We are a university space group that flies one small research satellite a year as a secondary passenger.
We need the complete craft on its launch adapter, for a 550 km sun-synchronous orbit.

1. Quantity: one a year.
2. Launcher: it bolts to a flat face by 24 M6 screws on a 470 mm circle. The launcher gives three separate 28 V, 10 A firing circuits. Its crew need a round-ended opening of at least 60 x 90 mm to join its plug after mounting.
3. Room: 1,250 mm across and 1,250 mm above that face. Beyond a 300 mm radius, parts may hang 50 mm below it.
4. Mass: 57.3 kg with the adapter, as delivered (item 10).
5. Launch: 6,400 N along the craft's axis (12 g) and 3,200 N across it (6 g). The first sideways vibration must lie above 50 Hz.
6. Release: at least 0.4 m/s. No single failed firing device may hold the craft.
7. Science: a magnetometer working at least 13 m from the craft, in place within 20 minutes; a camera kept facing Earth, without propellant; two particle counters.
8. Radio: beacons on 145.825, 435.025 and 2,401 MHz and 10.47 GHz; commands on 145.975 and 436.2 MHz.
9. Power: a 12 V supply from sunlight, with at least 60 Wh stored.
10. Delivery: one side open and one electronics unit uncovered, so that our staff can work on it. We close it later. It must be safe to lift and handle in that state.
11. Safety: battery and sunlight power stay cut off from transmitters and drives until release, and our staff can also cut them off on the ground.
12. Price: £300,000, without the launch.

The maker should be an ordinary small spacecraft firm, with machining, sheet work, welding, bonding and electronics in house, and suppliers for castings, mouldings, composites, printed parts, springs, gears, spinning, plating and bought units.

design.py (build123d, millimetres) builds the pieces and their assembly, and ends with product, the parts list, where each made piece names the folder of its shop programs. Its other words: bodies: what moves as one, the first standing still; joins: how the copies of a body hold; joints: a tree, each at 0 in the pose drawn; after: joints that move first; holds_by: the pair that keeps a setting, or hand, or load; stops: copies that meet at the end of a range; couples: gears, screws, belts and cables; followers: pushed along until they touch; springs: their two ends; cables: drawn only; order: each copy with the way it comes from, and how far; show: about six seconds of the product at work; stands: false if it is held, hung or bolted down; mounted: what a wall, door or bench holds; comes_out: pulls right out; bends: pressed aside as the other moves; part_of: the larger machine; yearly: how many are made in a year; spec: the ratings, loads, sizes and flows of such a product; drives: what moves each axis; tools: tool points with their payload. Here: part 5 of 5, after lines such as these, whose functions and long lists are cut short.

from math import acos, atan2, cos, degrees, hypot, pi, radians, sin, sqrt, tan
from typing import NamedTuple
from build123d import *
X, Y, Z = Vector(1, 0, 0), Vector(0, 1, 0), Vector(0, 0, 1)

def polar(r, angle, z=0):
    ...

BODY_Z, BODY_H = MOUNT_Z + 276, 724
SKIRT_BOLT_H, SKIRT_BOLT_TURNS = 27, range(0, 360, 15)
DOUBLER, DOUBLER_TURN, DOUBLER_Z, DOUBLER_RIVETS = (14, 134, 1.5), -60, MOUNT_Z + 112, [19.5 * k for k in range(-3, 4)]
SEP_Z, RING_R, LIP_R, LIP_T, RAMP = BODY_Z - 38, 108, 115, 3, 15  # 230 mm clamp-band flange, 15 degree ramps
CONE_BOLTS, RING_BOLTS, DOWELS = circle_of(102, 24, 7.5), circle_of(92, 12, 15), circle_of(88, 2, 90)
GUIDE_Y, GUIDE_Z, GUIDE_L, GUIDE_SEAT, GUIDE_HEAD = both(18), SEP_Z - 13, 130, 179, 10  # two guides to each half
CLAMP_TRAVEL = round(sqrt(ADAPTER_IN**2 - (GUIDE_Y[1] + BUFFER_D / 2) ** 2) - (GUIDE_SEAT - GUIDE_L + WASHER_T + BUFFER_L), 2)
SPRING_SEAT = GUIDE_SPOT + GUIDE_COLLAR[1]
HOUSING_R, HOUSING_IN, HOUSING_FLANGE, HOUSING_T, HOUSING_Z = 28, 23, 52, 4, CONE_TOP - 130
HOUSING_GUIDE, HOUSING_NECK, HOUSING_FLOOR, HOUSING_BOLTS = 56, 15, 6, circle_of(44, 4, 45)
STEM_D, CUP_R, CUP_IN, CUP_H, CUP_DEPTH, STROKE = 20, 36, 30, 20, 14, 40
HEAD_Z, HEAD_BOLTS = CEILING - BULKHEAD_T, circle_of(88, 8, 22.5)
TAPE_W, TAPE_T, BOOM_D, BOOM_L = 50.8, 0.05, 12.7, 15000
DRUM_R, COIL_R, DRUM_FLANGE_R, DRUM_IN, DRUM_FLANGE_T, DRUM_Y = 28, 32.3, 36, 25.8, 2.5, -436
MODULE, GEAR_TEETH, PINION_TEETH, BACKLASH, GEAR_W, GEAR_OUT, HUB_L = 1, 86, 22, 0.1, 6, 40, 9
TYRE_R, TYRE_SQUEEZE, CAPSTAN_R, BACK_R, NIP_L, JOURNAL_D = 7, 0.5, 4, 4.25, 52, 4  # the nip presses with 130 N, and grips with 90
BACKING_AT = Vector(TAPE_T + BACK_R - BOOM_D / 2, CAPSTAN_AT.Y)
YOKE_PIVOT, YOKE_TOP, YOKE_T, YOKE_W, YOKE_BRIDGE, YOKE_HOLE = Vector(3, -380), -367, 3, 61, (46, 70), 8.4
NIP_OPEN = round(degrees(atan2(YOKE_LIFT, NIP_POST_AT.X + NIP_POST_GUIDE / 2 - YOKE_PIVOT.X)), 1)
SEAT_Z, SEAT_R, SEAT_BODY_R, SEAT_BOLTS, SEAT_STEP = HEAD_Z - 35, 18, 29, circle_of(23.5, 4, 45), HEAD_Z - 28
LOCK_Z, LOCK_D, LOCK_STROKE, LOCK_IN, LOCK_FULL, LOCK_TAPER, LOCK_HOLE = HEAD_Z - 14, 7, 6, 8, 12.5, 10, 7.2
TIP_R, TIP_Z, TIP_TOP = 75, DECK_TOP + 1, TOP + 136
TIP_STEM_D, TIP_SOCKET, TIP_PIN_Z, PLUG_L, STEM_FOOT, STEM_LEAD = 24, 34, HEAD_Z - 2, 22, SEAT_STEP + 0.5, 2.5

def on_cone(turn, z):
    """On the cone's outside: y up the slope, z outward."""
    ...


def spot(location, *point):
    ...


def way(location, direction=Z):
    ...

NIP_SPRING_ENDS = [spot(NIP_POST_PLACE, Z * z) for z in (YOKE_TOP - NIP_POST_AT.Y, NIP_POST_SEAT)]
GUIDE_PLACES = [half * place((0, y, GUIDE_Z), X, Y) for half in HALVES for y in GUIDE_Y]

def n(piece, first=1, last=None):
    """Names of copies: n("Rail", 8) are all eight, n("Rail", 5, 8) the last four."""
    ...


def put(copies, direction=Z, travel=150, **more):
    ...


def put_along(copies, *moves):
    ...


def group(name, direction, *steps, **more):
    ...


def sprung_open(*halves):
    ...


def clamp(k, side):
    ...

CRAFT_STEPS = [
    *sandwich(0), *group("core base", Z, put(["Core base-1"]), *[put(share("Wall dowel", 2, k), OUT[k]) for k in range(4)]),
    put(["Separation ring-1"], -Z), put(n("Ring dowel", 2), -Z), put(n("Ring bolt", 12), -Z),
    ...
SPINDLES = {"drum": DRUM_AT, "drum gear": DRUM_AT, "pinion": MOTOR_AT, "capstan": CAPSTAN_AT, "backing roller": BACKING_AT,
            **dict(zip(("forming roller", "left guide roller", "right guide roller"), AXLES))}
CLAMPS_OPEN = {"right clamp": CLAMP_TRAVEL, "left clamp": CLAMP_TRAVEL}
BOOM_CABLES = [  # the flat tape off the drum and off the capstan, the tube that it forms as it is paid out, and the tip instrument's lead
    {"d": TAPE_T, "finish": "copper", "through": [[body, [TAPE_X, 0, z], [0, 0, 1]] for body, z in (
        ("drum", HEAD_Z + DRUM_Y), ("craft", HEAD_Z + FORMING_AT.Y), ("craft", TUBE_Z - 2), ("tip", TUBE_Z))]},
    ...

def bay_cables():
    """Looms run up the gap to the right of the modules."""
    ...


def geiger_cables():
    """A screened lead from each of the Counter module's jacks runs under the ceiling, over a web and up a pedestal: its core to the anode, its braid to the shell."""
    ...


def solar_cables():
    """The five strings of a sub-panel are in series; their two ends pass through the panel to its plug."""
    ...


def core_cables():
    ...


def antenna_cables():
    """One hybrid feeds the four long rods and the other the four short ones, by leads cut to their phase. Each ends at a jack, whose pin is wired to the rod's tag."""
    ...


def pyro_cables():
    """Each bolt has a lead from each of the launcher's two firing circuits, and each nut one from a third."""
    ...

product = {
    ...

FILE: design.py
    "joints": [
        *[{"name": name, "type": "slide", "on": "adapter", "moves": name, "at": [s * RING_R, 0, GUIDE_Z], "axis": [s, 0, 0], "range": [0, CLAMP_TRAVEL]}
          for name, s in (("right clamp", 1), ("left clamp", -1))],
        # The craft is guided only by the pilot and then flies free
        {"name": "separation", "type": "slide", "on": "adapter", "moves": "craft", "at": [0, 0, SEP_Z], "axis": [0, 0, 1], "range": [0, 400], "comes_out": True,
         "after": CLAMPS_OPEN, "holds_by": ["Clamp half-1", "Separation ring-1"]},
        {"name": "push-off", "type": "slide", "on": "adapter", "moves": "plunger", "at": [0, 0, HOUSING_Z], "axis": [0, 0, 1], "range": [0, STROKE]},
        # The pin puller fires once, and is then changed; it doesn't drive back
        {"name": "launch lock", "type": "slide", "on": "craft", "moves": "lock pin", "at": [SEAT_BODY_R, 0, LOCK_Z], "axis": [1, 0, 0], "range": [0, LOCK_STROKE]},
        # Only the stem comes out of its seat: the tip stays on the tape, which the end switch stops at 15 m
        {"name": "boom", "type": "slide", "on": "craft", "moves": "tip", "at": [0, 0, TIP_PIN_Z], "axis": [0, 0, 1], "range": [0, BOOM_L], "comes_out": True,
         "after": {"launch lock": LOCK_STROKE}},
        {"name": "nip", "type": "hinge", "on": "craft", "moves": "nip yoke", "at": [YOKE_PIVOT.X, 0, HEAD_Z + YOKE_PIVOT.Y], "axis": [0, -1, 0], "range": [0, NIP_OPEN]},
        *[{"name": name, "type": "hinge", "on": "nip yoke" if p == BACKING_AT else "craft", "moves": name, "at": [p.X, 0, HEAD_Z + p.Y], "axis": [0, 1, 0]}
          for name, p in SPINDLES.items()]],
    "stops": [
        *[{"joint": name, "at": CLAMP_TRAVEL, "between": [f"Catcher buffer-{2 * k + 1}", "Adapter ring-1"]} for k, name in enumerate(CLAMPS_OPEN)],
        {"joint": "push-off", "at": STROKE, "between": ["Plunger stop-1", "Spring housing-1"]}, {"joint": "boom", "at": 0, "between": ["Tip stem-1", "Tip seat-1"]},
        {"joint": "nip", "at": 0, "between": ["Backing roller-1", "Tape run-1"]}, {"joint": "nip", "at": NIP_OPEN, "between": ["Nip yoke-1", "Nip post-1"]}],
    "couples": [
        # The capstan feeds the tape and draws it off the drum. The clutch runs free as it pays out; winding back, it slips and keeps the coil tight.
        # The boom winds back on the ground only, where the tip's lead is wound and tacked anew.
        {"follows": "capstan", "drive": "boom", "ratio": round(-degrees(1 / TYRE_R), 3), "cable": True},
        {"follows": "drum", "drive": "boom", "ratio": round(degrees(2 / (DRUM_R + COIL_R)), 3), "cable": True},
        {"follows": "drum gear", "drive": "capstan", "ratio": -PINION_TEETH / GEAR_TEETH, "between": ["Drum gear-1", "Pinion-2"]},
        {"follows": "pinion", "drive": "drum gear", "ratio": -GEAR_TEETH / PINION_TEETH, "between": ["Pinion-1", "Drum gear-1"]},
        {"follows": "backing roller", "drive": "capstan", "between": ["Backing roller-1", "Capstan tyre-1"], "friction": True},
        *[{"follows": f"{side} guide roller", "drive": "boom", "between": [f"Guide roller-{k + 1}", "Boom tube-1"], "friction": True} for k, side in enumerate(("left", "right"))]],
    "bends": [[c, "Tape coil-1"] for c in n("Keeper spring", 2)],
    "followers": [{"joint": "push-off", "between": ["Plunger-1", "Floor skin-1"], "toward": 1}],
    "springs": [
        *[{"copy": f"Clamp spring-{k + 1}", "from": ["adapter", list(spot(p, 0, 0, SPRING_SEAT))], "to": [list(CLAMPS_OPEN)[k // 2], list(spot(p, 0, 0, GUIDE_SEAT))]}
          for k, p in enumerate(GUIDE_PLACES)],
        {"copy": "Push spring-1", "from": ["adapter", [0, 0, HOUSING_Z + HOUSING_GUIDE]], "to": ["plunger", [0, 0, BODY_Z - CUP_H]]},
        {"copy": "Nip spring-1", "from": ["nip yoke", list(NIP_SPRING_ENDS[0])], "to": ["craft", list(NIP_SPRING_ENDS[1])]}],
    # The capstan turns as fast as the motor: 0.25 N m x 0.92 x 0.92 at 7 mm gives 30 N, less 2 N for the keepers; 20 rpm gives 14.7 mm/s.
    "drives": [
        {"joint": "boom", "by": ["Boom motor-1", "Motor shaft-1"], "rated": 28, "peak": 55, "speed": 14.7},
        {"joint": "launch lock", "by": ["Pin puller-1", "Lock pin-1"], "rated": 200, "peak": 400, "speed": 1000}],
    "tools": [{"on": "Tip can-1", "at": [0, 0, TIP_TOP], "payload_kg": 0}],
    # Rails. Array: 18 V 1.5 A a face, through Panel plug and junction to the Power boards' blocking diodes and chargers.
    # Battery: 12 V 6 Ah from ten cells, with the 10 A Battery fuse in its plus lead. Each Power board charges it by a line of its own, through a 1.6 A Charge fuse
    #   at the Bus block, with 0.76 A at most, to 14.2 V at 25 C and 46 mV less for each degree more, and not at all above 40 C (Battery sensor).
    #   On the pad it is charged at the first arming socket.
    # Bus: from the battery through the first arming plug and both separation switches, which so cut battery and array from every drive and transmitter;
    #   the Distribution board fuses it into seven lines of 1 A, which go back to the Bus block by the same latched plug, and have the Terminals as test points.
    # Each Power board also makes +10 V 0.2 A, +5 V 0.1 A and -10 V 20 mA; its regulators' heat goes through the Heat block to the core.
    # Command: long rods, hybrid and Receiver board (145.975 MHz), or short rods, hybrid and UHF receiver board (436.2 MHz), to the Computer board. A beacon deafens
    #   the receiver of its own band, so the Radio and UHF boards each hold the other off (ALLOW to OTHER), and end any keying after two minutes.
    # The Computer board drives the clock, data, strobe and enable lines of the Logic, and holds every output off from power-up
    #   until its program has loaded them.
    # Boom motor (0.3 A stalled) and Torque coils (0.17 A): bridges on the Driver boards, 0.6 A each. End switch and Snag switch stop it paying out, and
    #   the Stow switch winding back; they are in series with the motor, with a diode across them for the other way.
    # Pin puller (5 A, 20 ms): from the bus through the second arming plug to a Driver board's fuse, arming switch, resistor and timed firing switch.
    # Separation bolts: two circuits from the launcher, by the Umbilical socket. A third fires the Separation nuts if the craft hasn't left within a second.
    # Geiger tubes: 450 V from the Counter board by two screened leads, on which it senses their pulses; a Logic board counts these, as another does the Encoder's.
    #   Sun sensors and both magnetometers: the Logic boards' analogue channels, to the Computer board's converter.
    # Downlink: Radio board (145.825 MHz, 0.35 W) to the long rods, UHF board and UHF amplifier (435.025 MHz) to the short ones, S band source (2401 MHz) to the wire
    #   antenna and X band source (10.47 GHz) to the horn, each by its own coaxial lead. Each unit has its keyed supply from its module's board; the Logic boards
    #   key the beacons, and the Computer board modulates them.
    # Leads low in the core come out through the Trunk bush to the Bus block; a trunk runs from it to each bay's Junction, and a loom from there to each module.
    # The deployer's leads end in its socket, which is plugged from outside the core, as is the pin puller.
    "cables": BOOM_CABLES + solar_cables() + bay_cables() + geiger_cables() + core_cables() + antenna_cables() + pyro_cables(),
    "order": [
        # The adapter is built on the bench: its skirt is drilled from the ring, and screwed through the open underside before its top goes on.
        *group("adapter", Z, put(["Base ring-1"]),
               *group("cone", Z, put(["Cone shell-1"]), put(["Doubler-1"], -way(on_cone(DOUBLER_TURN, DOUBLER_Z)), 20), put(n("Doubler rivet", 7), way(on_cone(DOUBLER_TURN, DOUBLER_Z)))),
               *[put([f"Skirt screw-{k + 1}"], -polar(1, a), 20) for k, a in enumerate(SKIRT_BOLT_TURNS)],
               *group("adapter top", Z, put(["Adapter ring-1"]), put(["Clocking pin-1"]), put(["Lead bush-11"], Y), put(["Lead bush-12"], -Y), *clamp(0, X), *clamp(1, -X),
                      put(["Umbilical socket-1"]), put(["Umbilical nut-1"], -Z), put(["Spring housing-1"], travel=200, aside=sprung_open(0, 1)), put(n("Housing screw", 4)),
                      put(["Push spring-1"]), put(["Plunger-1"], travel=250), put(["Plunger stop-1"], -Z), put(["Stop screw-1"], -Z), travel=250),
               put(["Backing ring-1"], -Z, 250), put(n("Cone screw", len(CONE_BOLTS)), -Z)),
        put(n("Launcher bolt", 24)),
        *group("craft", Z, *CRAFT_STEPS, aside=sprung_open(0, 1)),
        *[put_along([f"Bolt cartridge-{k}", f"Bolt stud-{k}"], side * 56, side * 300 - Z * 200) for k, side in ((1, X), (2, -X))]],
    "show": [
        {"move": CLAMPS_OPEN, "seconds": 0.6}, {"move": {"separation": 300}, "seconds": 1.6}, {"move": {"launch lock": LOCK_STROKE}, "seconds": 0.4},
        {"move": {"boom": 900}, "seconds": 3.4, "steady": True}],
    "spec": {"grams": 57300, "volts": 12, "mates": [["Base ring-1", "PCD 470"]],
             "loads": [  # launch, taken as 12 g along the axis and 6 g across it, on the 57.5 kg that flies
                 {"on": "Core base-1", "newtons": 6770, "way": [0, 0, -1]}, {"on": "Core wall-1", "newtons": 3385, "way": [1, 0, 0]},
                 {"on": "Tip base-1", "newtons": 300, "way": [0, 0, 1]}]},
}
